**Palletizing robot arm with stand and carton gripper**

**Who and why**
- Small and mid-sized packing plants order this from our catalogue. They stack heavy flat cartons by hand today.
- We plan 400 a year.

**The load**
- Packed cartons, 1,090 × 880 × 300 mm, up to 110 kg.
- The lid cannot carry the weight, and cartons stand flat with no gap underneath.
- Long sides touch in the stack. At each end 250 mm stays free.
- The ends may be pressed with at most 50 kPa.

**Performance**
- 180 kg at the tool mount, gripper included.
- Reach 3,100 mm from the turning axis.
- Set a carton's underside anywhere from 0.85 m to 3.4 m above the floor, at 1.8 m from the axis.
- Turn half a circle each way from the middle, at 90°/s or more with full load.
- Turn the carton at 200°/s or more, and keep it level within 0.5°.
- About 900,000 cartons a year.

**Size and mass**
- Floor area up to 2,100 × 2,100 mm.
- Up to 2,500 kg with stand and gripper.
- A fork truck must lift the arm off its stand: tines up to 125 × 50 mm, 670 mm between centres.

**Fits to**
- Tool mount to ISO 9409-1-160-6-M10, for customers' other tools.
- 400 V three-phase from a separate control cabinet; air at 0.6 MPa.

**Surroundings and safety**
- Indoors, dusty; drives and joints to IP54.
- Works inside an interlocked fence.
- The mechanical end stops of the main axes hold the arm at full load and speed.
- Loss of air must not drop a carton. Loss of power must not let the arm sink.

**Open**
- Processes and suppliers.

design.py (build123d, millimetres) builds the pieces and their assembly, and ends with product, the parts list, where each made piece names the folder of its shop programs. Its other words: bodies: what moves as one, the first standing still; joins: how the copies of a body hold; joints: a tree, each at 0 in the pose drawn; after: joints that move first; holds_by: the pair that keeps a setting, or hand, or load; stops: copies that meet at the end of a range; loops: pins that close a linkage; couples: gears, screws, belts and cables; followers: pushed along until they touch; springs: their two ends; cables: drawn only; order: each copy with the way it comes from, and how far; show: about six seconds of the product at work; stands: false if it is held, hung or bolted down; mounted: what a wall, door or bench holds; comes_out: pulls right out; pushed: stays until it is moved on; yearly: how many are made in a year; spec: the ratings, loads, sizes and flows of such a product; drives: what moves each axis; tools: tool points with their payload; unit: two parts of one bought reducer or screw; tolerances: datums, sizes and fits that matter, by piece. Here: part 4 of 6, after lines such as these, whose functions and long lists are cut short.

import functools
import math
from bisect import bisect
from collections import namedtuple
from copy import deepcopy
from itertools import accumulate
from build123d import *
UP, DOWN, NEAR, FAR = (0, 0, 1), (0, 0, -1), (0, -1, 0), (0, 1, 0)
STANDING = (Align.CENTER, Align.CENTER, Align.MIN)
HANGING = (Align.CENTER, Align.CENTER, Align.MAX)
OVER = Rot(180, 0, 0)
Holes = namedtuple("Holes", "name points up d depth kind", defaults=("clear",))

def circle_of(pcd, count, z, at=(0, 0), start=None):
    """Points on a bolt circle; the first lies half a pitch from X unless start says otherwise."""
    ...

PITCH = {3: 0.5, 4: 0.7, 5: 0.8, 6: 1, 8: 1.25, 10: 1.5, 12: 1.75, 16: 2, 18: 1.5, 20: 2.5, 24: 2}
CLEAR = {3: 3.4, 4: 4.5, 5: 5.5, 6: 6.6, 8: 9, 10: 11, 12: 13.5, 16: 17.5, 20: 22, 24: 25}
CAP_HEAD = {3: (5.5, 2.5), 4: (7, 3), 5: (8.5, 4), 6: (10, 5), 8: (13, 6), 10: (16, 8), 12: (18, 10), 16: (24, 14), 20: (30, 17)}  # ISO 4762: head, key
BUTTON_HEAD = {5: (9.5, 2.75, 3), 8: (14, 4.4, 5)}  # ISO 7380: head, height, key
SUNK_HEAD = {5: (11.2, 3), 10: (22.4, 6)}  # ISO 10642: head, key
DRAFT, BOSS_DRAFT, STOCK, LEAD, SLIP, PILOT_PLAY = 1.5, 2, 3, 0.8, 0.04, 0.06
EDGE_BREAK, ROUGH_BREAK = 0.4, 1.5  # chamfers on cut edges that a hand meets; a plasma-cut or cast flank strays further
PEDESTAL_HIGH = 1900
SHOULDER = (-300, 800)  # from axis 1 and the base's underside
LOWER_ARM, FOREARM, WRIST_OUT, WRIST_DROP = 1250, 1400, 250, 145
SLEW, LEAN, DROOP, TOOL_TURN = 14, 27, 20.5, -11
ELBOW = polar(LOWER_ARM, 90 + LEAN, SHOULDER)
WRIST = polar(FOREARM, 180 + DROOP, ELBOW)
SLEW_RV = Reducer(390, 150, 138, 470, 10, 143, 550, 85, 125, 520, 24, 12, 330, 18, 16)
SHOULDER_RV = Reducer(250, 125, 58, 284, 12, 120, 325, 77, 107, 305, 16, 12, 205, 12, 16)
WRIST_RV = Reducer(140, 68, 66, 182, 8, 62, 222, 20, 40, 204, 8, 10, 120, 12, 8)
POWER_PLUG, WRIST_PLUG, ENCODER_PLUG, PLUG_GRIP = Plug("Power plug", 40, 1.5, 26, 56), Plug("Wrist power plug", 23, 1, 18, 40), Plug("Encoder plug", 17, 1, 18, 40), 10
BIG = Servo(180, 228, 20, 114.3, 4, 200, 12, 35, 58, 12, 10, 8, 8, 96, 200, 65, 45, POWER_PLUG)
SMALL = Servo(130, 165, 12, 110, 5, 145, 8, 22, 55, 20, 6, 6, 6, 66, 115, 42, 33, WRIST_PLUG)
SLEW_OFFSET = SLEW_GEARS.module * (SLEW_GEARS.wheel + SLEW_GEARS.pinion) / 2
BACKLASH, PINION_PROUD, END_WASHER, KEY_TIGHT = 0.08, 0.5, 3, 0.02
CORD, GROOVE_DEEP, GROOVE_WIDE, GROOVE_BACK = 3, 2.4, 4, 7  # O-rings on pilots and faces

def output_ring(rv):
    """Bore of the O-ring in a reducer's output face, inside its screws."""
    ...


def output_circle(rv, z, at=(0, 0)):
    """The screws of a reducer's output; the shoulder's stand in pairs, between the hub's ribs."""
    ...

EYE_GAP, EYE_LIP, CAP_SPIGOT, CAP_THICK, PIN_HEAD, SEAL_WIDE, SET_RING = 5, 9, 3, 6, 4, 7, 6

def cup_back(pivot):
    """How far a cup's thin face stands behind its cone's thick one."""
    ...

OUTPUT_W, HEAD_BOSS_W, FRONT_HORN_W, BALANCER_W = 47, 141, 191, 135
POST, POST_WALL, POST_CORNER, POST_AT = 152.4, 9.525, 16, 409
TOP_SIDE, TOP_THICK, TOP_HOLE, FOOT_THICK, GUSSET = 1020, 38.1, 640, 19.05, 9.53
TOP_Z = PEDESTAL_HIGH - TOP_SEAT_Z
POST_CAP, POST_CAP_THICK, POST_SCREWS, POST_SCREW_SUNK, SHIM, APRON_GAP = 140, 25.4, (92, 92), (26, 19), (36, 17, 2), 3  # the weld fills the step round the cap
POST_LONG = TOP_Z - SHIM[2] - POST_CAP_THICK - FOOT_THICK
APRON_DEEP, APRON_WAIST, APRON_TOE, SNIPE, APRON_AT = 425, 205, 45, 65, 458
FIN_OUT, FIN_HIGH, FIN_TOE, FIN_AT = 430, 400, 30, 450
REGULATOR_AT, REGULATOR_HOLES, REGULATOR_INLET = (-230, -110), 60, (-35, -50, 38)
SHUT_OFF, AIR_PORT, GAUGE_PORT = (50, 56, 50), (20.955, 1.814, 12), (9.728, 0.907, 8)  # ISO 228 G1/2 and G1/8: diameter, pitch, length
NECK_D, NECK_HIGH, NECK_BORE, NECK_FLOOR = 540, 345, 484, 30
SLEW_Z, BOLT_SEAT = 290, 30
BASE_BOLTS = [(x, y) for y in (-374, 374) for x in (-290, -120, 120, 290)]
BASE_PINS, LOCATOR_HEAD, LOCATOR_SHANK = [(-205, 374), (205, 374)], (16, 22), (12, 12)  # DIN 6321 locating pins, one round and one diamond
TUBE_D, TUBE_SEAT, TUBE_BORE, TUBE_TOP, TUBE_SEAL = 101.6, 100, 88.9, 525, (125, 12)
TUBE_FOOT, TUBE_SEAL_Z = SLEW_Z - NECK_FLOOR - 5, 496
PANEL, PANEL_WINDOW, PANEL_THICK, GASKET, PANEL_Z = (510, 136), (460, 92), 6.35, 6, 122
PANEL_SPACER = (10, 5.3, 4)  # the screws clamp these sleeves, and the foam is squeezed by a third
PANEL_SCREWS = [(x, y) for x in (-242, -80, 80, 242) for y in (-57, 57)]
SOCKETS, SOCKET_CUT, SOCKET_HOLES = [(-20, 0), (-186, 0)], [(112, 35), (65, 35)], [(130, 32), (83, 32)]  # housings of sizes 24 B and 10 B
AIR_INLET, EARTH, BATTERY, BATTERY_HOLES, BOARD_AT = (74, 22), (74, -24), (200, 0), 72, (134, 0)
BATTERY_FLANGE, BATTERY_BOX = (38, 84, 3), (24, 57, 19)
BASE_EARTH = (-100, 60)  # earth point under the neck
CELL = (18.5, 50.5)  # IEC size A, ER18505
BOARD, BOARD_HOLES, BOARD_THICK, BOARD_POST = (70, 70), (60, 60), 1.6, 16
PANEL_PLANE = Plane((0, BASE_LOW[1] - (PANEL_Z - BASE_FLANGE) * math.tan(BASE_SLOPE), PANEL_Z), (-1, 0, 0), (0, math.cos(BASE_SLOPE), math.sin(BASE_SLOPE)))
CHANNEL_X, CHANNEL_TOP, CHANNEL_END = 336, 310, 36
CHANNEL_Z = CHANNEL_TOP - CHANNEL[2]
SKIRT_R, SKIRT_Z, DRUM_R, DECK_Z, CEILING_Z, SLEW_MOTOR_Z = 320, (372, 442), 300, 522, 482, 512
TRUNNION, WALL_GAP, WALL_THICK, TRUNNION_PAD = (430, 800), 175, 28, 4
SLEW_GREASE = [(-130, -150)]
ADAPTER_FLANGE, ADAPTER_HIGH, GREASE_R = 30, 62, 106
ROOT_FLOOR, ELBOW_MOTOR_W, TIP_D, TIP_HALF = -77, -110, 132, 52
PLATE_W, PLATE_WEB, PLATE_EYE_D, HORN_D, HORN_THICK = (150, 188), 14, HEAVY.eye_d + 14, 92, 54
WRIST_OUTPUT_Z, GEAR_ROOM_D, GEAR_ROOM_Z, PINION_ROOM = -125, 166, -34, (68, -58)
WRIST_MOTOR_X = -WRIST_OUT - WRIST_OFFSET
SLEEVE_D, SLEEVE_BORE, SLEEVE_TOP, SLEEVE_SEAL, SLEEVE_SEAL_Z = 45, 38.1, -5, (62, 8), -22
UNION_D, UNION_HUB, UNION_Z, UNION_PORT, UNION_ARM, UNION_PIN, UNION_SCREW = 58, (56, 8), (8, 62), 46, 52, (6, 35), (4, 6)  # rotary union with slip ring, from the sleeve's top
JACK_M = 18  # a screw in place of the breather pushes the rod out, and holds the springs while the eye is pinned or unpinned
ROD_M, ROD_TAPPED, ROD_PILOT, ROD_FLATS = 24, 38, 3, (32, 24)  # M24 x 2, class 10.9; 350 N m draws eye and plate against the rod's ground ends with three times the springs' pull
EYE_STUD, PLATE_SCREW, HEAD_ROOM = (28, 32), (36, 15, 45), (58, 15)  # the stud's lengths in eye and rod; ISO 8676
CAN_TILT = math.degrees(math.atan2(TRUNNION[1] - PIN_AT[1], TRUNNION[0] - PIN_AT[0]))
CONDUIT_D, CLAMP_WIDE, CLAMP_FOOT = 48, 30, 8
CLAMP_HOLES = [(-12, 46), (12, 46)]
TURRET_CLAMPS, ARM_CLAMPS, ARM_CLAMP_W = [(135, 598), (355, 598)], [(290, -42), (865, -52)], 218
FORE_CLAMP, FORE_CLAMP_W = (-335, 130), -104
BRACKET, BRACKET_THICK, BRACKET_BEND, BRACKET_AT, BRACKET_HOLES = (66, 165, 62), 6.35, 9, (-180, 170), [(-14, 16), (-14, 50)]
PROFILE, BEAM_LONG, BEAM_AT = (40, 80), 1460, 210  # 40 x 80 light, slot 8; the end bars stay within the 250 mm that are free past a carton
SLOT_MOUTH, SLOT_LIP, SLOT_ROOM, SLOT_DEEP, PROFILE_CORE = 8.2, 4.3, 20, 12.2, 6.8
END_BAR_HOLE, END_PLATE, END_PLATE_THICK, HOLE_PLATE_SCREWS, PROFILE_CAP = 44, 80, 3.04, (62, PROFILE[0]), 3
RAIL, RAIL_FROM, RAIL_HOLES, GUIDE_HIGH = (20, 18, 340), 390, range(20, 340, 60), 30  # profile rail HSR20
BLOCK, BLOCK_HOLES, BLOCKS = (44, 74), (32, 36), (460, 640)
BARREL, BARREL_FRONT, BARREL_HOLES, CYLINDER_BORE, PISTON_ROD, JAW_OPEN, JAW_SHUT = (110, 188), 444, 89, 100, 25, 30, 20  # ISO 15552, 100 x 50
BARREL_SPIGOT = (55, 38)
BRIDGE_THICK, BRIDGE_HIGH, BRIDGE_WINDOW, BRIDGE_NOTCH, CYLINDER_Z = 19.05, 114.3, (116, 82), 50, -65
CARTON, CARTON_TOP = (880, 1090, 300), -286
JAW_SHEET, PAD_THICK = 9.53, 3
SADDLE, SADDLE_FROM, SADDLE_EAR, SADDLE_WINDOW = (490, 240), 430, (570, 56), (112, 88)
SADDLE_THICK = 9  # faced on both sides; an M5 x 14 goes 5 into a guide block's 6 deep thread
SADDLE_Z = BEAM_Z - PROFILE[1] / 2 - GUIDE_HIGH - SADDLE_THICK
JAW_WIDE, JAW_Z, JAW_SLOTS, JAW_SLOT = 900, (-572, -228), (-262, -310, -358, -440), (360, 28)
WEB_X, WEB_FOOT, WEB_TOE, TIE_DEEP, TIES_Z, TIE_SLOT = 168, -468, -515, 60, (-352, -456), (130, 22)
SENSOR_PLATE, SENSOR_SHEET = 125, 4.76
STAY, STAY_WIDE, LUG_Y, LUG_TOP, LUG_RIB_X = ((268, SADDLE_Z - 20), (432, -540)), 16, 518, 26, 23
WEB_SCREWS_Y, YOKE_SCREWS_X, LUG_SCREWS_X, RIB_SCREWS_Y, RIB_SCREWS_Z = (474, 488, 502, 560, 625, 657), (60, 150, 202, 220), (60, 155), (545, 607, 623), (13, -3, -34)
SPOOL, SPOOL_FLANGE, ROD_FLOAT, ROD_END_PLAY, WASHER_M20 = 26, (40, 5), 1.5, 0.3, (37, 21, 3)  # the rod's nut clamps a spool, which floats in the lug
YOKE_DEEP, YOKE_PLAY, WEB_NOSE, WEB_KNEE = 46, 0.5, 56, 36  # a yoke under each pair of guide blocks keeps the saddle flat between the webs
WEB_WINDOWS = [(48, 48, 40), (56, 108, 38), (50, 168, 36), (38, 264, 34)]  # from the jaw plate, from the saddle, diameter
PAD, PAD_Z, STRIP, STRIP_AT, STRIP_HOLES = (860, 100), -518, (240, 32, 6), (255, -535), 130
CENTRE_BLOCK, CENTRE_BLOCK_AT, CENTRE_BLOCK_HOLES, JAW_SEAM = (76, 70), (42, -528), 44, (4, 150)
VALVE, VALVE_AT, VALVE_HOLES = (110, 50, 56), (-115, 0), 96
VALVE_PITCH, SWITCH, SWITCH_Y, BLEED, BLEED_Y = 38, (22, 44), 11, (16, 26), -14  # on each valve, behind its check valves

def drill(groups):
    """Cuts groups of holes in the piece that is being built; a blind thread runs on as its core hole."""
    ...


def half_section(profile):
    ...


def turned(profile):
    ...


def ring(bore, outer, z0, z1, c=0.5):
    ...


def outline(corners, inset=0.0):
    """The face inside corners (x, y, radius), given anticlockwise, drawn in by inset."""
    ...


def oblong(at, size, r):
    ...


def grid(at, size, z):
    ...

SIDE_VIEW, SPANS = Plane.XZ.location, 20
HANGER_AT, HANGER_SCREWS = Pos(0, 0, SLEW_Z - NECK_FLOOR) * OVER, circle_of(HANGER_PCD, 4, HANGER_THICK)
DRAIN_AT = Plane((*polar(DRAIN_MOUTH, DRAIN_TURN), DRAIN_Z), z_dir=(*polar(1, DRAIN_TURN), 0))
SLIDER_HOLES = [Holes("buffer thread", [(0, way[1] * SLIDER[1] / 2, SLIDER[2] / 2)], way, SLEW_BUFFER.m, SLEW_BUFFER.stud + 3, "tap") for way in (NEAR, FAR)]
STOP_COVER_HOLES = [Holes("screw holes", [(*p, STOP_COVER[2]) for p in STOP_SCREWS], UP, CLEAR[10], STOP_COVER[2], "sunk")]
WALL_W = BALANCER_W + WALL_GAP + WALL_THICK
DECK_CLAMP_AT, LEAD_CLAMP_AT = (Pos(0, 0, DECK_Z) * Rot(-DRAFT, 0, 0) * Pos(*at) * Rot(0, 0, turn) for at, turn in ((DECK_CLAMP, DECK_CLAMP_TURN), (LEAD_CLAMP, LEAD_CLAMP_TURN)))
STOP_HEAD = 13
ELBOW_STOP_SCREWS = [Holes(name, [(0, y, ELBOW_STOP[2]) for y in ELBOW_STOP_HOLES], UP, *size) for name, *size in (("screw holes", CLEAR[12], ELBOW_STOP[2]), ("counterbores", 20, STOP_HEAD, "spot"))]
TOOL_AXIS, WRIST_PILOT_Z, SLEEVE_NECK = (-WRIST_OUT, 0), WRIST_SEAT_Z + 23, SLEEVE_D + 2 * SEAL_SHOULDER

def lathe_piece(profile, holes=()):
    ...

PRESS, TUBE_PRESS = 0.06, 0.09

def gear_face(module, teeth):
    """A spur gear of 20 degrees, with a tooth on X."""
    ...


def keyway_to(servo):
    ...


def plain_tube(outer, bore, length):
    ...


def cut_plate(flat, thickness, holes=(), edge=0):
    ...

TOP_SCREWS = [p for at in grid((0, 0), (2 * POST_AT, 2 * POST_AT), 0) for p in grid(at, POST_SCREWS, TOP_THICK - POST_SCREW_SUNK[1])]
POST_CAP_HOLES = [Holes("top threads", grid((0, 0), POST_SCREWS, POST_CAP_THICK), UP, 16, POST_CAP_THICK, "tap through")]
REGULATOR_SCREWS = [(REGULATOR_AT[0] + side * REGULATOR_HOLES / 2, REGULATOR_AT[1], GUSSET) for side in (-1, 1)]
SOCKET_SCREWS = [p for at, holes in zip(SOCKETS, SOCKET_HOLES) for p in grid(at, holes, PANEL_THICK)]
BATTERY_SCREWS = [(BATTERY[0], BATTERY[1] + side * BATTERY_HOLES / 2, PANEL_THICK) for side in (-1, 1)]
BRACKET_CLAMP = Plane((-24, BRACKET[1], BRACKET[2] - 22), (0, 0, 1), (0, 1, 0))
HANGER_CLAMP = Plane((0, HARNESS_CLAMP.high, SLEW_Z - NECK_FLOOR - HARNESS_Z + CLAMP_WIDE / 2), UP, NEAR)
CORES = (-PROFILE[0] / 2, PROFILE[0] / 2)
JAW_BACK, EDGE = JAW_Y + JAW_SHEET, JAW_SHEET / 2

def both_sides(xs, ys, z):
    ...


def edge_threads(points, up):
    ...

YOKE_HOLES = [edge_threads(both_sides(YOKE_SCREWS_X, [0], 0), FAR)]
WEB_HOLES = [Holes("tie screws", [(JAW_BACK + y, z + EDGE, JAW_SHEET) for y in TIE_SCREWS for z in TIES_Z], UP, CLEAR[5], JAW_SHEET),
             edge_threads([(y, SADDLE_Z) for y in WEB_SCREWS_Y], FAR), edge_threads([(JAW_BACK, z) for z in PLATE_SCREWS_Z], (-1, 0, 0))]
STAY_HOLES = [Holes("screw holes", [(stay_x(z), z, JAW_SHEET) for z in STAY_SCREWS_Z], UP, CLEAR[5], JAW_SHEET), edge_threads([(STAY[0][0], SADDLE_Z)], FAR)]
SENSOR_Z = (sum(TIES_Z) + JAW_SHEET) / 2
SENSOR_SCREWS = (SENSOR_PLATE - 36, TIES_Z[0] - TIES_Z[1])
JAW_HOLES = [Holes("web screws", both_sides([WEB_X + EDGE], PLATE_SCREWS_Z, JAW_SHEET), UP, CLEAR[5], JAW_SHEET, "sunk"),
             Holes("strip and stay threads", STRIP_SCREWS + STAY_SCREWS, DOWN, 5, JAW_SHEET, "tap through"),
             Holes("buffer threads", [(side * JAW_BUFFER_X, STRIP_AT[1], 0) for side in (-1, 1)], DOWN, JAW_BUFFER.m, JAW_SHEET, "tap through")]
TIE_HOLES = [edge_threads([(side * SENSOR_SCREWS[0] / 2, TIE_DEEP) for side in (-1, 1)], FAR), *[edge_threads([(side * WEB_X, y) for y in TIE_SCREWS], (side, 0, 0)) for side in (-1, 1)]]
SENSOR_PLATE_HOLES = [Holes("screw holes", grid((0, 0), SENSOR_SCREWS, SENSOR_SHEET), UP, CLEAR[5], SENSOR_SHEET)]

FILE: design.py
def jaw_yoke_flat():
    """The inner one lies before the webs, and the outer one runs unbroken through notches in them."""
    with BuildSketch() as flat:
        Polygon((0, 0), (0, -YOKE_DEEP), (WEB_X + 2 * JAW_SHEET, -YOKE_DEEP), (SADDLE[0] / 2, -8), (SADDLE[0] / 2, 0), align=None)
        mirror(about=Plane.YZ)
    return flat.sketch


def make_jaw_yoke():
    return cut_plate(jaw_yoke_flat(), JAW_SHEET, YOKE_HOLES, EDGE_BREAK)


def jaw_web_flat():
    inner, outer, knee = BLOCKS[0] + EDGE + YOKE_PLAY, SADDLE_FROM + SADDLE[1], (JAW_BACK, SADDLE_Z - WEB_NOSE)
    with BuildSketch() as flat:
        Polygon((inner, SADDLE_Z), (inner, SADDLE_Z - YOKE_DEEP), knee, (JAW_BACK, WEB_TOE), (JAW_BACK + 16, WEB_TOE),
                (JAW_BACK + TIE_DEEP + 8, WEB_FOOT), (outer + 8, JAW_Z[1] - 20), (outer, SADDLE_Z), align=None)
        fillet(flat.vertices().sort_by_distance(knee)[0], WEB_KNEE)
        with Locations((BLOCKS[1], SADDLE_Z)):
            SlotCenterToCenter(2 * YOKE_DEEP, JAW_SHEET + 2 * YOKE_PLAY, rotation=90, mode=Mode.SUBTRACT)
        for out, down, d in WEB_WINDOWS:
            with Locations((JAW_BACK + out, SADDLE_Z - down)):
                Circle(d / 2, mode=Mode.SUBTRACT)
    return flat.sketch


def make_jaw_web():
    return cut_plate(jaw_web_flat(), JAW_SHEET, WEB_HOLES, EDGE_BREAK)


def jaw_plate_flat():
    with BuildSketch() as flat:
        with Locations((0, sum(JAW_Z) / 2)):
            RectangleRounded(JAW_WIDE, JAW_Z[1] - JAW_Z[0], 10)
        with Locations(*[(side * (JAW_SLOT[0] / 2 + 18), z) for side in (-1, 1) for z in JAW_SLOTS]):
            RectangleRounded(*JAW_SLOT, 8, mode=Mode.SUBTRACT)
        with Locations((0, JAW_Z[1])):
            SlotOverall(2 * JAW_SEAM[1], JAW_SEAM[0], rotation=90, mode=Mode.SUBTRACT)
        with Locations((0, SENSOR_Z)):
            Circle(8, mode=Mode.SUBTRACT)
    return flat.sketch


def make_jaw_plate():
    return cut_plate(jaw_plate_flat(), JAW_SHEET, JAW_HOLES, EDGE_BREAK)


def jaw_tie_flat():
    with BuildSketch() as flat:
        Rectangle(2 * WEB_X, TIE_DEEP, align=(Align.CENTER, Align.MIN))
        with Locations(*[(side * (TIE_SLOT[0] / 2 + 12), TIE_DEEP / 2 - 4) for side in (-1, 1)]):
            SlotOverall(*TIE_SLOT, mode=Mode.SUBTRACT)
    return flat.sketch


def make_jaw_tie():
    return cut_plate(jaw_tie_flat(), JAW_SHEET, TIE_HOLES, EDGE_BREAK)


def jaw_stay_flat():
    (x0, z0), (x1, z1), half = *STAY, STAY_WIDE / 2
    with BuildSketch() as flat:
        Polygon((x0 - half, SADDLE_Z), (x0 - half, z0), (x1 - half, z1), (x1 + half, z1), (x0 + half, z0), (x0 + half, SADDLE_Z), align=None)
    return flat.sketch


def make_jaw_stay():
    return cut_plate(jaw_stay_flat(), JAW_SHEET, STAY_HOLES, EDGE_BREAK)


LUG_FOOT = SADDLE_Z + SADDLE_THICK - CYLINDER_Z
JAW_LUG_HOLES = [Holes("rib screws", both_sides([LUG_RIB_X + EDGE], RIB_SCREWS_Z, JAW_SHEET), UP, CLEAR[5], JAW_SHEET, "sunk"), edge_threads(both_sides(LUG_SCREWS_X, [LUG_FOOT], 0), NEAR)]
RIB_HOLES = [edge_threads([(y - LUG_Y - JAW_SHEET, LUG_FOOT) for y in RIB_SCREWS_Y], NEAR), edge_threads([(0, z) for z in RIB_SCREWS_Z], (-1, 0, 0))]
SPOOL_NECK = JAW_SHEET + ROD_END_PLAY
SPOOL_LONG = SPOOL_NECK + SPOOL_FLANGE[1]
ROD_SPOOL = [(WASHER_M20[1] / 2, 0, 0.5), (SPOOL / 2, 0, 0.5), (SPOOL / 2, SPOOL_NECK), (SPOOL_FLANGE[0] / 2, SPOOL_NECK), (SPOOL_FLANGE[0] / 2, SPOOL_LONG, 0.5), (WASHER_M20[1] / 2, SPOOL_LONG)]


def jaw_lug_flat():
    half = WEB_X + JAW_SHEET
    with BuildSketch() as flat:
        Polygon((0, LUG_FOOT), (half, LUG_FOOT), (half, LUG_FOOT + 16), (LUG_RIB_X + JAW_SHEET + 4, LUG_TOP), (0, LUG_TOP), align=None)
        mirror(about=Plane.YZ)
        Circle(SPOOL / 2 + ROD_FLOAT, mode=Mode.SUBTRACT)
    return flat.sketch


def lug_rib_flat():
    toe = BLOCKS[1] - LUG_Y - JAW_SHEET / 2
    with BuildSketch() as flat:
        Polygon((0, LUG_FOOT), (toe, LUG_FOOT), (toe, LUG_FOOT + 16), (8, LUG_TOP), (0, LUG_TOP), align=None)
    return flat.sketch


def make_lug_rib():
    return cut_plate(lug_rib_flat(), JAW_SHEET, RIB_HOLES)


def make_jaw_lug():
    return cut_plate(jaw_lug_flat(), JAW_SHEET, JAW_LUG_HOLES, EDGE_BREAK)


def make_rod_spool():
    return lathe_piece(ROD_SPOOL)


def sensor_plate_flat():
    with BuildSketch() as flat:
        RectangleRounded(SENSOR_PLATE, SENSOR_SCREWS[1] + 16, 4)
        Circle(8.25, mode=Mode.SUBTRACT)
    return flat.sketch


def make_sensor_plate():
    return cut_plate(sensor_plate_flat(), SENSOR_SHEET, SENSOR_PLATE_HOLES)


def jaw_pad_flat():
    with BuildSketch() as flat:
        RectangleRounded(*PAD, 8)
    return flat.sketch


def make_jaw_pad():
    return cut_plate(jaw_pad_flat(), PAD_THICK)


def rubbing_strip_flat():
    with BuildSketch() as flat:
        RectangleRounded(*STRIP[:2], 4)
        with GridLocations(STRIP_HOLES, 0, 2, 1):
            Circle(CLEAR[5] / 2 + 0.25, mode=Mode.SUBTRACT)
    return flat.sketch


def make_rubbing_strip():
    return cut_plate(rubbing_strip_flat(), STRIP[2])


def centre_block_flat():
    with BuildSketch() as flat:
        RectangleRounded(*CENTRE_BLOCK, 4)
        with GridLocations(0, CENTRE_BLOCK_HOLES, 1, 2):
            Circle(CLEAR[5] / 2 + 0.25, mode=Mode.SUBTRACT)
    return flat.sketch


def make_centre_block():
    return cut_plate(centre_block_flat(), STRIP[2])


def corner_plate_flat():
    with BuildSketch() as flat:
        with Locations(((PROFILE[0] - END_PLATE) / 2, 0)):
            RectangleRounded(END_PLATE, END_PLATE, 4)
        with Locations(*[(0, y) for y in CORES]):
            Circle(CLEAR[8] / 2, mode=Mode.SUBTRACT)
    return flat.sketch


def make_corner_plate():
    return cut_plate(corner_plate_flat(), END_PLATE_THICK)


def hole_plate_flat():
    with BuildSketch() as flat:
        RectangleRounded(END_PLATE, END_PLATE, 4)
        Circle(END_BAR_HOLE / 2, mode=Mode.SUBTRACT)
        with GridLocations(*HOLE_PLATE_SCREWS, 2, 2):
            Circle(CLEAR[5] / 2 + 0.25, mode=Mode.SUBTRACT)
    return flat.sketch


def make_hole_plate():
    return cut_plate(hole_plate_flat(), END_PLATE_THICK)


# ======== Bought parts, by their outer and mounting sizes; rollers, cycloid discs and windings are left out


def hexagon(across, z0, z1, mode=Mode.ADD):
    with BuildSketch(Plane.XY.offset(z0)) as sketch:
        RegularPolygon(across / 2, 6, major_radius=False)
    extrude(sketch.sketch, z1 - z0, mode=mode)


def make_cap_screw(m, length):
    head, key = CAP_HEAD[m]
    with BuildPart() as part:
        revolve(half_section([(0, -length), (m / 2, -length, min(0.12 * m, 0.6)), (m / 2, 0), (head / 2, 0), (head / 2, m, m / 10), (0, m)]), Axis.Z)
        hexagon(key, 0.45 * m, m, Mode.SUBTRACT)
    return part.part


def make_button_screw(m, length):
    head, high, key = BUTTON_HEAD[m]
    with BuildPart() as part:
        revolve(half_section([(0, -length), (m / 2, -length, 0.6), (m / 2, 0), (head / 2, 0), (head / 2, 0.15 * high), (0.45 * head, 0.4 * high), (0.22 * head, high), (0, high)]), Axis.Z)
        hexagon(key, 0.4 * high, high, Mode.SUBTRACT)
    return part.part


def make_sunk_screw(m, length):
    head, key = SUNK_HEAD[m]
    with BuildPart() as part:
        revolve(half_section([(0, -length), (m / 2, -length, 0.6), (m / 2, (m - head) / 2), (head / 2, 0), (0, 0)]), Axis.Z)
        hexagon(key, -0.44 * m, 0, Mode.SUBTRACT)
    return part.part


def make_thin_nut(m):
    with BuildPart() as part:
        hexagon(1.5 * m, 0, m / 2)
        Cylinder(m / 2, m / 2, align=STANDING, mode=Mode.SUBTRACT)
    return part.part


def make_dowel(d, length):
    return turned([(0, 0), (d / 2, 0, d / 10), (d / 2, length, d / 10), (0, length)])


def make_locating_pin(diamond=False):
    (head, high), (shank, deep) = LOCATOR_HEAD, LOCATOR_SHANK
    with BuildPart() as part:
        revolve(half_section([(0, 0), (head / 2 - 0.01, 0), (head / 2 - 0.01, high - 8), (head / 2 - 2, high), (0, high)]), Axis.Z)
        if diamond:
            with BuildSketch():
                Polygon((0.4 * head, 0), (0, 0.7 * head), (-0.4 * head, 0), (0, -0.7 * head), align=None)
            extrude(amount=high, mode=Mode.INTERSECT)
        revolve(half_section([(0, -deep), (shank / 2, -deep, 1), (shank / 2, 0), (0, 0)]), Axis.Z)
    return part.part


def make_eye_stud():
    return turned([(0, -EYE_STUD[0]), (ROD_M / 2, -EYE_STUD[0], 1.5), (ROD_M / 2, EYE_STUD[1], 1.5), (0, EYE_STUD[1])])


def make_plate_screw():
    across, high, length = PLATE_SCREW
    with BuildPart() as part:
        hexagon(across, 0, high)
        Cylinder(ROD_M / 2, length, align=HANGING)
    return part.part


def make_breather():
    with BuildPart() as part:
        hexagon(24, 0, 5)
        Cylinder(JACK_M / 2, 10, align=HANGING)
        Cylinder(3, 20, mode=Mode.SUBTRACT)
    return part.part


def make_grease_nipple():
    with BuildPart() as part:
        revolve(half_section([(0, -8), (5, -8), (5, 2), (2.4, 2), (2.4, 9), (3.3, 11), (2, 14), (0, 14)]), Axis.Z)
        hexagon(11, 2, 7)
    return part.part


def make_o_ring(bore):
    with BuildPart() as part:
        Torus((bore + CORD) / 2, CORD / 2)
    return part.part


def make_lip_seal(shaft, outer, wide):
    a, b = shaft / 2, outer / 2 + 0.1  # ISO 6194 press allowance
    return turned([(a + 0.8, 0), (b, 0), (b, wide), (b - 1.5, wide), (b - 1.5, 2), (a + 2.3, 2), (a + 2.3, wide - 1), (a + 0.8, wide - 1), (a - 0.25, wide - 2.5), (a + 0.8, min(2, wide - 3.5))])


def make_bearing_cone(p):
    middle = (p.bore + p.outer) / 4
    return turned([(p.bore / 2, 0, 1), (middle + 2, 0), (middle - 2, p.width), (p.bore / 2, p.width)])


def make_bearing_cup(p):
    middle = (p.bore + p.outer) / 4 + 0.03
    return turned([(middle + 2 - 4 * cup_back(p) / p.width, cup_back(p)), (p.outer / 2, cup_back(p)), (p.outer / 2, p.width, 1), (middle - 2, p.width)])


def make_inner_set_ring(p):
    return turned(ring(p.bore + 0.1, p.ring_d, 0, SET_RING))


def make_outer_set_ring(p):
    return turned(ring(p.cage_room - 3, p.outer - 0.2, 0, SET_RING, 0.3))


def make_spherical_inner(b):
    with BuildPart() as part:
        Sphere(b.ball / 2)
        revolve(half_section(ring(b.bore, b.outer, -b.width / 2, b.width / 2)), Axis.Z, mode=Mode.INTERSECT)
    return part.part


def make_spherical_outer(b):
    with BuildPart() as part:
        revolve(half_section(ring(b.bore, b.outer, -b.ring / 2, b.ring / 2, 1)), Axis.Z)
        Sphere(b.ball / 2 + 0.03, mode=Mode.SUBTRACT)
    return part.part


def main_bearings(rv, gap):
    """The two angular-contact races on which a reducer's output runs in its case."""
    r = rv.out_d / 2 + gap
    return [(r, rv.case_from + 8), (r - 10, rv.case_from + 18), (r - 10, rv.case_to - 18), (r, rv.case_to - 8)]


def groove_z(rv):
    return rv.flange_to + GROOVE_BACK


def make_reducer_case(rv):
    r, z = (rv.case_d - PILOT_PLAY) / 2, groove_z(rv)
    outside = [(r, rv.case_from, 1), (r, rv.flange_from), (rv.flange_d / 2, rv.flange_from, 1), (rv.flange_d / 2, rv.flange_to, 1), (r, rv.flange_to), (r, z - GROOVE_WIDE / 2),
               (r - GROOVE_DEEP, z - GROOVE_WIDE / 2), (r - GROOVE_DEEP, z + GROOVE_WIDE / 2), (r, z + GROOVE_WIDE / 2), (r, rv.case_to, 1)]
    section = [(rv.out_d / 2 + 0.02, rv.case_from), *outside, (rv.out_d / 2 + 0.02, rv.case_to), *reversed(main_bearings(rv, 0.02))]
    return lathe_piece(section, [Holes("flange", circle_of(rv.case_pcd, rv.case_n, rv.flange_to), UP, CLEAR[rv.case_m], rv.flange_to - rv.flange_from)])


def output_threads(rv):
    return [Holes("output", output_circle(rv, 0), DOWN, rv.out_m, 2 * rv.out_m + 1, "tap through")]


def gear_bearing(rv, gap):
    """The ball race that carries a hollow reducer's centre gear."""
    r = rv.bore / 2 - gap
    return [(r, rv.length - 6), (r + 4, rv.length - 10), (r + 4, rv.length - 18), (r, rv.length - 22)]


def make_reducer_output(rv):
    r, race = (rv.out_d - PILOT_PLAY) / 2, gear_bearing(rv, 0) if rv in (SLEW_RV, WRIST_RV) else []
    inner = output_ring(rv) / 2 - 0.5
    groove = [(inner, 0), (inner, GROOVE_DEEP), (inner + GROOVE_WIDE, GROOVE_DEEP), (inner + GROOVE_WIDE, 0)]
    return lathe_piece([(rv.bore / 2, 0), *groove, (r, 0, 1), *main_bearings(rv, -SLIP / 2), (r, rv.length, 1), (rv.bore / 2, rv.length), *race], output_threads(rv))


def make_centre_gear(rv, gears, z, bore):
    with BuildPart() as part:
        extrude(Pos(0, 0, z) * gear_face(gears.module, gears.wheel), gears.face, dir=UP)
        with Locations((0, 0, z)):
            Cylinder(rv.bore / 2 - 0.03, z - rv.length / 2, align=HANGING)
            Cylinder(rv.bore / 2 + 3, z - rv.length - 0.1, align=HANGING)
        revolve(half_section(gear_bearing(rv, 0.03)), Axis.Z)
        Cylinder(bore / 2, z + gears.face, align=STANDING, mode=Mode.SUBTRACT)
    return part.part


INPUT_WEB = 16


def make_input_gear(rv, motor_z):
    end, r = motor_z - BIG.shaft, rv.bore / 2 - 0.05
    with BuildPart() as part:
        revolve(half_section([(7.5, 15), (18, 15), (18, 55), (r, 65), (r, motor_z - BIG.shoulder - 1), (BIG.shaft_d / 2, motor_z - BIG.shoulder - 1, 0.5), (BIG.shaft_d / 2, end), (4.5, end), (4.5, end - INPUT_WEB), (7.5, end - INPUT_WEB)]), Axis.Z)
        with Locations((0, 0, end)):
            Box(keyway_to(BIG), BIG.key, BIG.shaft, align=(Align.MIN, Align.CENTER, Align.MIN), mode=Mode.SUBTRACT)
    return part.part


def servo_frame(s, z):
    """The motor's square body, with its corners scooped for the flange screws."""
    with BuildSketch(Plane.XY.offset(z)) as sketch:
        Rectangle(s.side - 4, s.side - 4)
        with PolarLocations(s.pcd / 2 - CAP_HEAD[s.m][0] / 2 - 4 + s.side / 5, 4, 45):
            Circle(s.side / 5, mode=Mode.SUBTRACT)
    return sketch.sketch


def power_socket(s):
    return (s.side / 2 + 22, 0, s.stator - 28)


def encoder_socket(s):
    return (0.32 * s.side + 24, 0, s.stator + s.brake + s.encoder / 2)


def make_servo_stator(s):
    with BuildPart() as part:
        with BuildSketch():
            Rectangle(s.side, s.side)
            Circle(s.corner_d / 2, mode=Mode.INTERSECT)
        extrude(amount=s.flange)
        extrude(servo_frame(s, 0), s.stator)
        Cylinder((s.spigot_d - PILOT_PLAY / 2) / 2, s.spigot, align=HANGING)
        with Locations(Plane(power_socket(s), z_dir=(1, 0, 0))):
            Cylinder(s.plug.d / 2, 26, align=HANGING)
            with Locations((0, 0, -20)):
                Box(s.plug.d + 7, s.plug.d + 7, 6, align=HANGING)
        journal, gap = s.shaft_d / 2 + 2.53, s.rotor_d / 2 + 0.8
        add(turned([(0, -s.spigot), (journal, -s.spigot), (journal, s.flange + 8), (gap, s.flange + 8), (gap, s.stator - 16), (journal, s.stator - 16), (journal, s.stator), (0, s.stator)]), mode=Mode.SUBTRACT)
        add(plain_tube(face_ring(s) + 2 * GROOVE_WIDE - 1, face_ring(s) - 1, GROOVE_DEEP), mode=Mode.SUBTRACT)
        drill([Holes("flange", circle_of(s.pcd, 4, s.flange), UP, CLEAR[s.m], s.flange)])
    return part.part


def face_ring(s):
    return round(s.spigot_d) + 6


def make_servo_key(s, narrower=0):
    with BuildPart() as part:
        with BuildSketch(Plane.YZ.offset(keyway_to(s) - 0.3)):
            with Locations((0, -(s.shaft + s.shoulder) / 2)):
                SlotOverall(4 * s.key_high + 4, s.key - narrower, rotation=90)
        extrude(amount=-s.key_high)
    return part.part


def shaft_thread(s):
    return [Holes("shaft end", [(0, 0, -s.shaft)], DOWN, s.end_m, 2.5 * s.end_m, "tap through")]


def make_servo_rotor(s):
    r, journal, top = s.shaft_d / 2, s.shaft_d / 2 + 2.5, s.stator + s.brake
    with BuildPart() as part:
        revolve(half_section([(0, -s.shaft), (r, -s.shaft, 0.5), (r, -s.shoulder), (journal, -s.shoulder), (journal, s.flange + 8.1), (s.rotor_d / 2, s.flange + 8.1), (s.rotor_d / 2, s.stator - 16.1),
                              (journal, s.stator - 16.1), (journal, top - 6), (5, top - 6), (5, top + 15), (0, top + 15)]), Axis.Z)
        add(make_servo_key(s, KEY_TIGHT), mode=Mode.SUBTRACT)
        drill(shaft_thread(s))
    return part.part


def make_servo_brake(s):
    with BuildPart() as part:
        extrude(servo_frame(s, s.stator), s.brake)
        chamfer(part.faces().sort_by(Axis.Z)[0].edges() + part.faces().sort_by(Axis.Z)[-1].edges(), 1.5)
        Cylinder(s.shaft_d / 2 + 3, s.stator + s.brake, align=STANDING, mode=Mode.SUBTRACT)
    return part.part


def make_servo_encoder(s):
    z, r = s.stator + s.brake, 0.32 * s.side
    with BuildPart() as part:
        revolve(half_section([(5.5, z), (r + 3, z), (r, z + s.encoder, 4), (0, z + s.encoder), (0, z + 16), (5.5, z + 16)]), Axis.Z)
        with Locations(Plane(encoder_socket(s), z_dir=(1, 0, 0))):
            Cylinder(ENCODER_PLUG.d / 2, 30, align=HANGING)
    return part.part


def make_angle_plug(plug):
    r = plug.d / 2
    with BuildPart() as part:
        revolve(half_section([(r, 0), (r, -PLUG_GRIP), (r + 3, -PLUG_GRIP), (r + 3, 5), (r, 5), (r, plug.elbow + r, 2), (0, plug.elbow + r), (0, 0)]), Axis.Z)
        with Locations(Plane((0, 0, plug.elbow), z_dir=(1, 0, 0))):
            Cylinder(r - 2.5, plug.out, align=STANDING)
    return part.part


def make_stud_buffer(b):
    """Polyurethane bonded to a steel disc with a stud."""
    return turned([(0, -b.stud), (b.m / 2, -b.stud, 0.6), (b.m / 2, 0), (b.d / 2, 0), (b.d / 2, b.high, (b.d - b.tip_d) / 2), (0, b.high)])


def make_tube_guard():
    """It keeps the twisting lines off the edge of the cable tube."""
    r = TUBE_BORE / 2
    return turned([(r - 3, -16, 1), (r + 0.2, -16, 1), (r + 0.2, 0), (TUBE_SEAT / 2, 0), (TUBE_SEAT / 2, 5, 1), (r - 3, 5, 3)])


def make_crush_buffer(b):
    r = b.d / 2
    return turned([(0, -b.stud), (b.m / 2, -b.stud, 0.6), (b.m / 2, 0), (r, 0), (r, b.high, b.wall / 2), (r / 3, b.high), (r / 3, b.high - b.wall), (r - b.wall, b.high - b.wall), (r - b.wall, b.wall), (0, b.wall)])


def make_clamp(clamp):
    """Its ring opens on a hinge and grips by a rubber lining, and its screws bear on steel sleeves"""
    with BuildPart() as part:
        extrude(outline(oblong((0, 24), (40, 64), 5)), CLAMP_FOOT, dir=UP)
        with BuildSketch(Plane.YZ):
            Rectangle(14, clamp.high, align=(Align.CENTER, Align.MIN))
            with Locations((0, clamp.high)):
                Circle(clamp.outer / 2)
                Circle(clamp.bore / 2, mode=Mode.SUBTRACT)
        extrude(amount=CLAMP_WIDE / 2, both=True)
        drill([Holes("screws", [(*p, CLAMP_FOOT) for p in CLAMP_HOLES], UP, CLEAR[6], CLAMP_FOOT)])
    return part.part


UNION_THREAD = [Holes("set screw", [(UNION_HUB[0] / 2, 0, -UNION_HUB[1] / 2)], (1, 0, 0), *UNION_SCREW, "tap through")]


def union_spindle(gap):
    low = UNION_Z[0]
    return [(12 + gap, low - 1), (12 + gap, low + 6), (17 + gap, low + 11), (17 + gap, low + 36), (12 + gap, low + 41), (0, low + 41 + gap)]


def make_union_rotor():
    """A set screw holds its hub on the end of the cable sleeve."""
    hub, deep = UNION_HUB
    return lathe_piece([(0, 0), (SLEEVE_D / 2 + PRESS, 0), (SLEEVE_D / 2 + PRESS, -deep, 0.5), (hub / 2, -deep), (hub / 2, UNION_Z[0] - 1), *union_spindle(0)], UNION_THREAD)


def make_set_screw(m, length):
    with BuildPart() as part:
        revolve(half_section([(0, -length), (m / 2, -length, PITCH[m]), (m / 2, 0), (0, 0)]), Axis.Z)
        hexagon(m / 2, -m / 2, 0, Mode.SUBTRACT)
    return part.part


def make_union_stator():
    """Its forked torque arm floats on a pin in the wrist."""
    low, high = UNION_Z
    with BuildPart() as part:
        with BuildSketch(Plane.XY.offset(low)):
            Rectangle(UNION_ARM + 6, 18, align=(Align.MIN, Align.CENTER))
            with Locations((UNION_ARM + 4, 0)):
                SlotOverall(18, UNION_PIN[0] + 0.4, mode=Mode.SUBTRACT)
        extrude(amount=3)
        revolve(half_section([(0, low), (UNION_D / 2, low), (UNION_D / 2, high, 2), (0, high)]), Axis.Z)
        add(turned([(0, low - 1), *union_spindle(SLIP)]), mode=Mode.SUBTRACT)
    return part.part


def make_panel_socket(holes):
    long = holes[0]
    with BuildPart() as part:
        extrude(outline(oblong((0, 0), (long + 10, 43), 4)), 4, dir=UP)
        extrude(outline(oblong((0, 0), (long - 11, 40), 6)), 29, dir=UP)
        Box(long - 25, 33, 16, align=HANGING)
        with Locations((0, 0, 29)):
            Box(long - 23, 30, 12, align=HANGING, mode=Mode.SUBTRACT)
        drill([Holes("flange", grid((0, 0), holes, 4), UP, CLEAR[4], 4)])
    return part.part


def make_air_union():
    with BuildPart() as part:
        hexagon(22, 0, 7)
        Cylinder(8, 44)
        Cylinder(4, 44, mode=Mode.SUBTRACT)
    return part.part


def make_battery_lid():
    with BuildPart() as part:
        extrude(outline(oblong((0, 0), BATTERY_FLANGE[:2], 5)), BATTERY_FLANGE[2], dir=UP)
        drill([Holes("screws", [(0, side * BATTERY_HOLES / 2, 0) for side in (-1, 1)], DOWN, CLEAR[4], BATTERY_FLANGE[2])])
    return part.part


def make_battery_holder():
    with BuildPart() as part:
        add(make_battery_lid())
        extrude(outline(oblong((0, 0), BATTERY_BOX[:2], 3)), BATTERY_BOX[2], dir=DOWN)
        with Locations((0, 0, BATTERY_FLANGE[2])):
            Box(*CELL, CELL[0], align=HANGING, mode=Mode.SUBTRACT)
    return part.part


def make_encoder_battery():
    return turned([(0, -CELL[1] / 2), (CELL[0] / 2, -CELL[1] / 2, 0.5), (CELL[0] / 2, CELL[1] / 2 - 1.5, 0.5), (2.5, CELL[1] / 2 - 1.5), (2.5, CELL[1] / 2), (0, CELL[1] / 2)])


REGULATOR_PORT = [Holes("inlet", [REGULATOR_INLET], (-1, 0, 0), AIR_PORT[0], AIR_PORT[2] + 3, "tap through")]


def make_air_regulator():
    with BuildPart() as part:
        extrude(outline(oblong((0, -22), (80, 70), 4)), 6, dir=UP)
        with Locations((0, -50, 38)):
            Box(70, 56, 64)
            add(Rot(-90, 0, 0) * turned([(0, -150), (8, -150), (8, -135), (26, -125), (26, 0), (20, 0), (20, 80, 4), (0, 80)]))
            Cylinder(21, 58, align=STANDING)
        drill([Holes("screws", [(side * REGULATOR_HOLES / 2, 0, 6) for side in (-1, 1)], UP, CLEAR[6], 6), *REGULATOR_PORT])
    return part.part


def make_shut_off_valve():
    with BuildPart() as part:
        extrude(outline(oblong((0, 0), SHUT_OFF[:2], 4)), SHUT_OFF[2], dir=UP)
        Cylinder(AIR_PORT[0] / 2, AIR_PORT[2], align=HANGING)
        with Locations(Plane((0, SHUT_OFF[1] / 2, SHUT_OFF[2] / 2), z_dir=FAR)):
            Cylinder(20, 16, align=STANDING)
            Box(10, 38, 34, align=STANDING)
    return part.part


def nut_thread(m):
    return [Holes("thread", [(0, 0, -1)], UP, m, 9.8, "tap through")]


def make_slot_nut(m):
    with BuildPart() as part:
        with BuildSketch(Plane.XZ):
            Polygon((0, -1), (0, -10.8), (5.5, -10.8), (8.5, -7.5), (8.5, -SLOT_LIP), (3.95, -SLOT_LIP), (3.95, -1), align=None)
            mirror(about=Plane.YZ)
        extrude(amount=11, both=True)
        drill(nut_thread(m))
    return part.part


def make_profile_cap():
    with BuildPart() as part:
        extrude(outline(oblong((0, 0), PROFILE, 4)), PROFILE_CAP, dir=UP)
        with Locations(*[(0, y) for y in CORES]):
            Cylinder(PROFILE_CORE / 2 + 0.03, 8, align=HANGING)
    return part.part


RAIL_GRIP = 9.5

def make_guide_rail():
    with BuildPart() as part:
        Box(RAIL[0], RAIL[2], RAIL[1], align=(Align.CENTER, Align.MIN, Align.MAX))
        with Locations(*[(side * RAIL[0] / 2, 0, -9) for side in (-1, 1)]):
            Box(5, 2 * RAIL[2], 5, mode=Mode.SUBTRACT)
        drill([Holes("screws", [(0, y, -RAIL[1]) for y in RAIL_HOLES], DOWN, d, deep) for d, deep in ((6, RAIL[1]), (9.5, RAIL[1] - RAIL_GRIP))])
    return part.part


BLOCK_THREADS = [Holes("block", grid((0, 0), BLOCK_HOLES, -GUIDE_HIGH), DOWN, 5, 6, "tap through")]


def make_guide_block():
    with BuildPart() as part:
        with Locations((0, 0, -GUIDE_HIGH)):
            Box(*BLOCK, GUIDE_HIGH - 4.6, align=STANDING)
        Box(RAIL[0] + 0.08, BLOCK[1], RAIL[1] + 0.04, align=HANGING, mode=Mode.SUBTRACT)
        with Locations(*[(side * RAIL[0] / 2, 0, -9) for side in (-1, 1)]):
            Box(4.92, BLOCK[1], 4.92)
        drill(BLOCK_THREADS)
    return part.part


BARREL_THREADS = [Holes("tie bolts", grid((0, 0), (BARREL_HOLES, BARREL_HOLES), 0), UP, 10, 18, "tap through")]
END_CAP, PISTON_LONG = 48, 42


def make_cylinder_barrel():
    with BuildPart() as part:
        extrude(outline(oblong((0, 0), (BARREL[0] - 4, BARREL[0] - 4), 14)), BARREL[1], dir=DOWN)
        for z in (0, END_CAP - BARREL[1]):
            extrude(Pos(0, 0, z) * outline(oblong((0, 0), (BARREL[0], BARREL[0]), 9)), END_CAP, dir=DOWN)
        Cylinder(BARREL_SPIGOT[0] / 2, BARREL_SPIGOT[1], align=STANDING)
        add(turned([(0, END_CAP - BARREL[1]), (CYLINDER_BORE / 2, END_CAP - BARREL[1]), (CYLINDER_BORE / 2, -END_CAP), (PISTON_ROD / 2 + 0.04, -END_CAP), (PISTON_ROD / 2 + 0.04, BARREL_SPIGOT[1]), (0, BARREL_SPIGOT[1])]), mode=Mode.SUBTRACT)
        drill(BARREL_THREADS)
    return part.part


ROD_SHOULDER = LUG_Y - ROD_END_PLAY - WASHER_M20[2] - BARREL_FRONT


def make_cylinder_piston():
    face, r = -END_CAP - JAW_OPEN, CYLINDER_BORE / 2 - 0.04
    return turned([(0, face - PISTON_LONG), (r, face - PISTON_LONG), (r, face), (PISTON_ROD / 2, face), (PISTON_ROD / 2, ROD_SHOULDER), (10, ROD_SHOULDER), (10, ROD_SHOULDER + 40, 1), (0, ROD_SHOULDER + 40)])


VALVE_PORTS = [Holes("gauge ports", both_sides([VALVE_PITCH / 2], [y], VALVE[2]), UP, GAUGE_PORT[0], GAUGE_PORT[2] + 2, "tap through") for y in (SWITCH_Y, BLEED_Y)]


def make_valve_block():
    with BuildPart() as part:
        Box(*VALVE[:2], 8, align=STANDING)
        with GridLocations(VALVE_PITCH, 0, 2, 1):
            Box(34, VALVE[1], VALVE[2], align=STANDING)
        drill([Holes("screws", [(side * VALVE_HOLES / 2, 0, 8) for side in (-1, 1)], UP, CLEAR[6], 8), *VALVE_PORTS])
    return part.part


def make_port_fitting(d, high):
    """A pressure switch with its lead's gland, or a bleed valve with its button."""
    with BuildPart() as part:
        revolve(half_section([(0, -GAUGE_PORT[2]), (GAUGE_PORT[0] / 2, -GAUGE_PORT[2], 0.6), (GAUGE_PORT[0] / 2, 6), (d / 2, 6), (d / 2, high - 8, 1), (d / 4, high - 8), (d / 4, high, 1), (0, high)]), Axis.Z)
        hexagon(13, 0, 6)
    return part.part


def make_carton_sensor():
    return turned([(0, -50), (8, -50), (8, 0), (23, 0), (23, 14, 3), (0, 14)])


def make_carton():
    with BuildPart() as part:
        Box(*CARTON, align=HANGING)
        fillet(part.edges(), 4)
    return part.part


# ======== Where each copy sits, the body that carries it, and the order of assembly

PLACES, BODIES, JOINS, COPY_AT = {}, {"pedestal": []}, [], {}


def fit(piece, carrier, *places):
    """Places copies of a piece on a body, and gives their names."""
    names = []
    for place in places:
        PLACES.setdefault(piece, []).append(place)
        names.append(f"{piece}-{len(PLACES[piece])}")
        COPY_AT[names[-1]] = place
    BODIES.setdefault(carrier, []).extend(names)
    return names


def point(frame, p=(0, 0, 0)):
    return [round(v, 3) for v in (frame * Pos(*p)).position]


def heading(frame, way=UP):
    return [round(v, 7) for v in ((frame * Pos(*way)).position - frame.position).normalized()]


def put(names, travel=0, frame=None, way=UP):
    """A step: the copies come along way of the frame, or along their own Z."""
    return [{"put": names, "from": heading(COPY_AT[names[0]] if frame is None else frame, way), "travel": travel} if travel else {"put": names}]


def group(name, steps, travel, frame, way=UP):
    return [{"group": name, "steps": steps}, *put([f"@{name}"], travel, frame, way)]


def joined(names, others, how):
    JOINS.extend([a, b, how] for a in names for b in others)
    return names


def screws(size, carrier, frame, points, down=False, head="Cap", locked=False):
    sunk = -SUNK_HEAD[size[0]][0] % 1 / 2 if head == "Countersunk" else 0  # a countersink is the next whole millimetre over its head
    names = fit(f"{head} screw M{size[0]}x{size[1]}" + (", thread lock" if locked else ""), carrier, *[frame * Pos(*p) * (OVER if down else Pos()) * Pos(0, 0, -sunk) for p in points])
    return put(names, size[0] + size[1] + 5)


def side(at, w=0, turn=0):
    return ROBOT * Pos(at[0], -w, at[1]) * SIDE_VIEW * Rot(0, 0, turn)


FLOOR = Rot(0, 0, -SLEW)
ROBOT = Pos(0, 0, PEDESTAL_HIGH)
BASE = ROBOT * FLOOR
PANEL_AT = BASE * PANEL_PLANE.location * Pos(0, 0, PANEL_SPACER[2])
BOARD_PLACE = PANEL_AT * Pos(*BOARD_AT, PANEL_THICK - BOARD_POST) * OVER
ARM = side(SHOULDER, 0, 90 + LEAN)
FORE = side(ELBOW, 0, DROOP)
ELBOW_AT = side(ELBOW)
WRIST_AT = ROBOT * Pos(WRIST[0], 0, WRIST[1])
TOOL = WRIST_AT * Pos(-WRIST_OUT, 0, -WRIST_DROP) * Rot(0, 0, TOOL_TURN)
UNION_AT = WRIST_AT * Pos(*TOOL_AXIS, SLEEVE_TOP)
CAN = side(TRUNNION, BALANCER_W, CAN_TILT)
CAN_AXIS = CAN * Rot(0, 90, 0)
SHOULDER_MOTOR_Z, ELBOW_MOTOR_Z = SHOULDER_RV.flange_to + ADAPTER_HIGH, OUTPUT_W - ELBOW_MOTOR_W
REDUCER_AT = {1: ROBOT * Pos(0, 0, SLEW_Z), 2: side(SHOULDER, OUTPUT_W) * OVER, 3: FORE * Pos(0, 0, OUTPUT_W) * OVER, 4: WRIST_AT * Pos(*TOOL_AXIS, WRIST_OUTPUT_Z)}
MOTOR_AT = {1: ROBOT * Pos(0, SLEW_OFFSET, SLEW_MOTOR_Z) * Rot(0, 0, 180), 2: REDUCER_AT[2] * Pos(0, 0, SHOULDER_MOTOR_Z) * Rot(0, 0, 90),
            3: REDUCER_AT[3] * Pos(0, 0, ELBOW_MOTOR_Z) * Rot(0, 0, 180), 4: WRIST_AT * Pos(WRIST_MOTOR_X, 0, 0)}
MOTORS = {1: ("turret", BIG, -70), 2: ("turret", BIG, -90), 3: ("forearm", BIG, 0), 4: ("wrist", SMALL, 90)}  # carrier, size, turn of the plugs
MOTOR_SCREWS, MOTOR_WASHERS = {1: 35, 2: 35, 3: 40, 4: 25}, {3: 2.5}  # lengths and thickness; the threads are blind, so no grease passes them
PLUG_AT = {(axis, kind): MOTOR_AT[axis] * Pos(*socket(s)) * Rot(0, 90, 0) * Rot(0, 0, turn) for axis, (_, s, turn) in MOTORS.items() for kind, socket in (("Power", power_socket), ("Encoder", encoder_socket))}
APRONS = [FLOOR * Rot(0, 0, a) * Pos(0, GUSSET - APRON_AT, TOP_Z - APRON_GAP) * SIDE_VIEW for a in (0, 90, 180, 270)]
REGULATOR = APRONS[1] * Pos(*REGULATOR_AT, GUSSET)
SHUT_OFF_AT = REGULATOR * Pos(*REGULATOR_INLET) * Rot(0, -90, 0)
BRACKET_PLACE = ELBOW_AT * Pos(*BRACKET_AT, PLATE_W[0] - BRACKET_THICK)
CLAMPS = [("turret", ROBOT * DECK_CLAMP_AT), *[("turret", side(at, WALL_W)) for at in TURRET_CLAMPS], *[("lower arm", ARM * Pos(*at, ARM_CLAMP_W)) for at in ARM_CLAMPS],
          ("elbow plate", BRACKET_PLACE * BRACKET_CLAMP.location), ("forearm", FORE * Pos(*FORE_CLAMP, FORE_CLAMP_W) * Rot(0, 0, 90) * OVER)]


def build_pedestal():
    """The frame has fillet welds all round, and is painted as one."""
    corners = [FLOOR * Rot(0, 0, a) * Pos(POST_AT, POST_AT) for a in (0, 90, 180, 270)]
    feet, posts = fit("Foot plate", "pedestal", *corners), fit("Post", "pedestal", *[c * Pos(0, 0, FOOT_THICK) for c in corners])
    gussets, aprons, off = [], fit("Apron", "pedestal", *APRONS), FIN_AT - POST_AT
    for k, c in enumerate(corners):
        pair = fit("Foot gusset", "pedestal", c * Pos(POST / 2, off + GUSSET, FOOT_THICK) * SIDE_VIEW, c * Pos(off, POST / 2, FOOT_THICK) * Rot(0, 0, 90) * SIDE_VIEW)
        gussets += joined(pair, joined([posts[k]], [feet[k]], "weld") + [feet[k]], "weld")
        joined([aprons[k]], [posts[k - 2], posts[k - 1]], "weld")
    heads, top = [c * Pos(0, 0, FOOT_THICK + POST_LONG) for c in corners], fit("Pedestal top", "pedestal", FLOOR * Pos(0, 0, TOP_Z))
    caps = [name for at, post in zip(heads, posts) for name in joined(fit("Post cap", "pedestal", at), [post], "weld")]
    return (put(feet) + put(posts, 50) + put(gussets, 50, FLOOR) + put(aprons, APRON_DEEP + 20, FLOOR) + put(caps, 50)
            + put(fit("Shim", "pedestal", *[at * Pos(*p) for at in heads for p in POST_CAP_HOLES[0].points]), 10) + put(top, 50) + screws((16, 45), "pedestal", FLOOR * Pos(0, 0, TOP_Z), TOP_SCREWS, locked=True)
            + [step for kind, at in zip(("Round", "Diamond"), BASE_PINS) for step in put(joined(fit(f"{kind} locating pin", "pedestal", BASE * Pos(*at)), top, "press"), 20)]
            + group("air supply", put(fit("Air regulator", "pedestal", REGULATOR)) + put(fit("Shut-off valve", "pedestal", SHUT_OFF_AT), 15), 60, REGULATOR)
            + screws((6, 16), "pedestal", APRONS[1] * Pos(0, 0, 6), REGULATOR_SCREWS))


def earth_point(at):
    return put(fit("Earth lug", "pedestal", at), 10) + screws((6, 8), "pedestal", at, [(0, 0, 1.6)])


def clamp_on(piece, carrier, at, screw=20):
    return put(fit(piece, carrier, at), 30) + screws((6, screw), carrier, at, [(*p, CLAMP_FOOT) for p in CLAMP_HOLES])


def build_panel():
    outside = PANEL_AT * Pos(0, 0, PANEL_THICK)
    panel, holder = fit("Connector panel", "pedestal", PANEL_AT), fit("Battery holder", "pedestal", outside * Pos(*BATTERY))
    lid = outside * Pos(*BATTERY, BATTERY_FLANGE[2])
    steps = (put(panel) + put(joined(fit("Standoff", "pedestal", *[outside * Pos(*p) * OVER for p in grid(BOARD_AT, BOARD_HOLES, 0)]), panel, "press"), 20, outside)
             + put(fit("Power socket", "pedestal", outside * Pos(*SOCKETS[0])) + fit("Signal socket", "pedestal", outside * Pos(*SOCKETS[1])), 30)
             + screws((4, 10), "pedestal", PANEL_AT * Pos(0, 0, 4), SOCKET_SCREWS)
             + put(fit("Air union", "pedestal", outside * Pos(*AIR_INLET)), 40) + put(fit("Thin nut M16", "pedestal", PANEL_AT * Pos(*AIR_INLET) * OVER), 30)
             + earth_point(PANEL_AT * Pos(*EARTH) * OVER)
             + put(holder, 30) + put(joined(fit("Encoder battery", "pedestal", lid * Pos(0, 0, -CELL[0] / 2) * SIDE_VIEW), holder, "clamp"), 30, lid)
             + put(fit("Battery lid", "pedestal", lid), 10) + screws((4, 12), "pedestal", PANEL_AT * Pos(0, 0, 2 * BATTERY_FLANGE[2]), BATTERY_SCREWS)
             + put(fit("Battery board", "pedestal", BOARD_PLACE), 30) + screws((3, 6), "pedestal", BOARD_PLACE, grid((0, 0), BOARD_HOLES, BOARD_THICK)))
    return (put(fit("Panel gasket", "pedestal", BASE * PANEL_PLANE.location), 10) + put(fit("Panel spacer", "pedestal", *[BASE * PANEL_PLANE.location * Pos(*p) for p in PANEL_SCREWS]), 10)
            + group("connector panel", steps, 60, outside) + screws((5, 16), "pedestal", outside, [(*p, 0) for p in PANEL_SCREWS]))


def build_reducer(axis, rv, case_on, output_on, output_at, gear, gear_on, gear_at):
    at = REDUCER_AT[axis]
    unit = fit(f"Reducer {axis} case", case_on, at) + fit(f"Reducer {axis} output", output_on, output_at) + fit(f"Reducer {axis} {gear}", gear_on, gear_at)
    seal = fit(f"Reducer {axis} O-ring", case_on, at * Pos(0, 0, groove_z(rv)))
    return put(unit) + put(seal, 90) + put(fit(f"Reducer {axis} output O-ring", output_on, output_at * Pos(0, 0, GROOVE_DEEP / 2)), 10, way=DOWN)


def build_motor(axis, carrier, name, s, pinion_name=None, phase=0):
    """The servo with its key, and its pinion if it has one, goes into its pilot and is screwed down."""
    at, rotor = MOTOR_AT[axis], f"rotor {axis}"
    shaft = at * Rot(0, 0, phase)
    turning = fit(f"{name} rotor", rotor, shaft)
    steps = (put(fit(f"{name} stator", carrier, at) + turning + fit(f"{name} brake", carrier, at) + fit(f"{name} encoder", carrier, at))
             + put(fit(f"{name} O-ring", carrier, at * Pos(0, 0, GROOVE_DEEP / 2)), 70, way=DOWN) + put(joined(fit(f"{name} key", rotor, shaft), turning, "press"), 20, way=(1, 0, 0)))
    if pinion_name:
        end = -s.shaft - PINION_PROUD - END_WASHER
        steps += (put(fit(pinion_name, rotor, shaft), 60, way=DOWN) + put(fit(f"{pinion_name} washer", rotor, shaft * Pos(0, 0, end)), 10, way=DOWN)
                  + screws((s.end_m, 2 * s.end_m + 4), rotor, shaft, [(0, 0, end)], True, locked=True))
    steps = group(f"motor {axis}", steps, 220, at)
    if axis in MOTOR_WASHERS:
        steps += put(fit("Washer M12", carrier, *[at * Pos(*p) for p in circle_of(s.pcd, 4, s.flange)]), 20)
    steps += screws((s.m, MOTOR_SCREWS[axis]), carrier, at, circle_of(s.pcd, 4, s.flange + MOTOR_WASHERS.get(axis, 0)))
    return steps if pinion_name else steps + screws((8, 30), rotor, shaft, [(0, 0, -s.shaft - INPUT_WEB)], True, locked=True)


def nipples(carrier, frame, points):
    """Each reducer has a port on either side: one is opened to let the old grease out."""
    return put(fit("Grease nipple", carrier, *[frame * Pos(*p) for p in points]), 20)


def build_slew_stop():
    at, cover = BASE * Pos(CHANNEL_X, 0, CHANNEL_Z), BASE * Pos(CHANNEL_X, 0, CHANNEL_TOP)
    slider = put(fit("Stop slider", "stop slider", at)) + [step for h in SLIDER_HOLES for step in put(fit("Slew buffer", "stop slider", at * Plane(h.points[0], z_dir=h.up).location), 25)]
    return group("stop slider", slider, 100, BASE) + put(fit("Stop cover", "pedestal", cover), 60) + screws((10, 35), "pedestal", cover, STOP_COVER_HOLES[0].points, head="Countersunk")


def build_hanger():
    """It reaches below the base's foot, so it goes in from under the pedestal's top once the base is bolted down."""
    at = BASE * HANGER_AT
    hanger = put(fit("Harness hanger", "pedestal", at)) + clamp_on("Harness clamp", "pedestal", at * HANGER_CLAMP.location, 16)
    return group("harness hanger", hanger, 320, at) + screws((6, 16), "pedestal", at, HANGER_SCREWS, locked=True)


def build_axis_1():
    rv, at = SLEW_RV, REDUCER_AT[1]
    base, turret = fit("Base", "pedestal", BASE), fit("Turret", "turret", ROBOT)
    upper = (put(turret) + put(joined(fit("Tube seal", "turret", ROBOT * Pos(0, 0, TUBE_SEAL_Z) * OVER), turret, "press"), 60)
             + group("reducer 1", build_reducer(1, rv, "turret", "pedestal", at * FLOOR, "centre gear", "centre gear 1", at), 130, at, DOWN)
             + screws((12, 60), "turret", at, circle_of(rv.case_pcd, rv.case_n, rv.flange_from), True))
    unit = (put(base) + put(fit("Drain plug", "pedestal", BASE * DRAIN_AT.location), 15) + build_slew_stop() + group("turret", upper, 260, at)
            + screws((16, 60), "pedestal", at * FLOOR, circle_of(rv.out_pcd, rv.out_n, -NECK_FLOOR), True) + put(joined(fit("Cable tube", "pedestal", BASE), base, "press"), 280)
            + [step for end in (Pos(0, 0, TUBE_TOP), Pos(0, 0, TUBE_FOOT) * OVER) for step in put(joined(fit("Tube guard", "pedestal", BASE * end), ["Cable tube-1"], "press"), 30)]
            + earth_point(BASE * Pos(*BASE_EARTH, SLEW_Z - NECK_FLOOR) * OVER))
    deck = [(x, y, DECK_Z - abs(y) * math.tan(math.radians(DRAFT))) for x, y in SLEW_GREASE]
    return (group("slewing unit", unit, 100, BASE) + put(fit("Washer M20", "pedestal", *[BASE * Pos(x, y, BOLT_SEAT) for x, y in BASE_BOLTS]), 20)
            + screws((20, 60), "pedestal", BASE, [(x, y, BOLT_SEAT + 3) for x, y in BASE_BOLTS]) + build_hanger() + build_motor(1, "turret", "Servo", BIG, "Slew pinion") + nipples("turret", ROBOT, deck))


def stop_screws(carrier, at):
    return screws((12, 40), carrier, at * Pos(0, 0, -STOP_HEAD), ELBOW_STOP_SCREWS[0].points, locked=True)
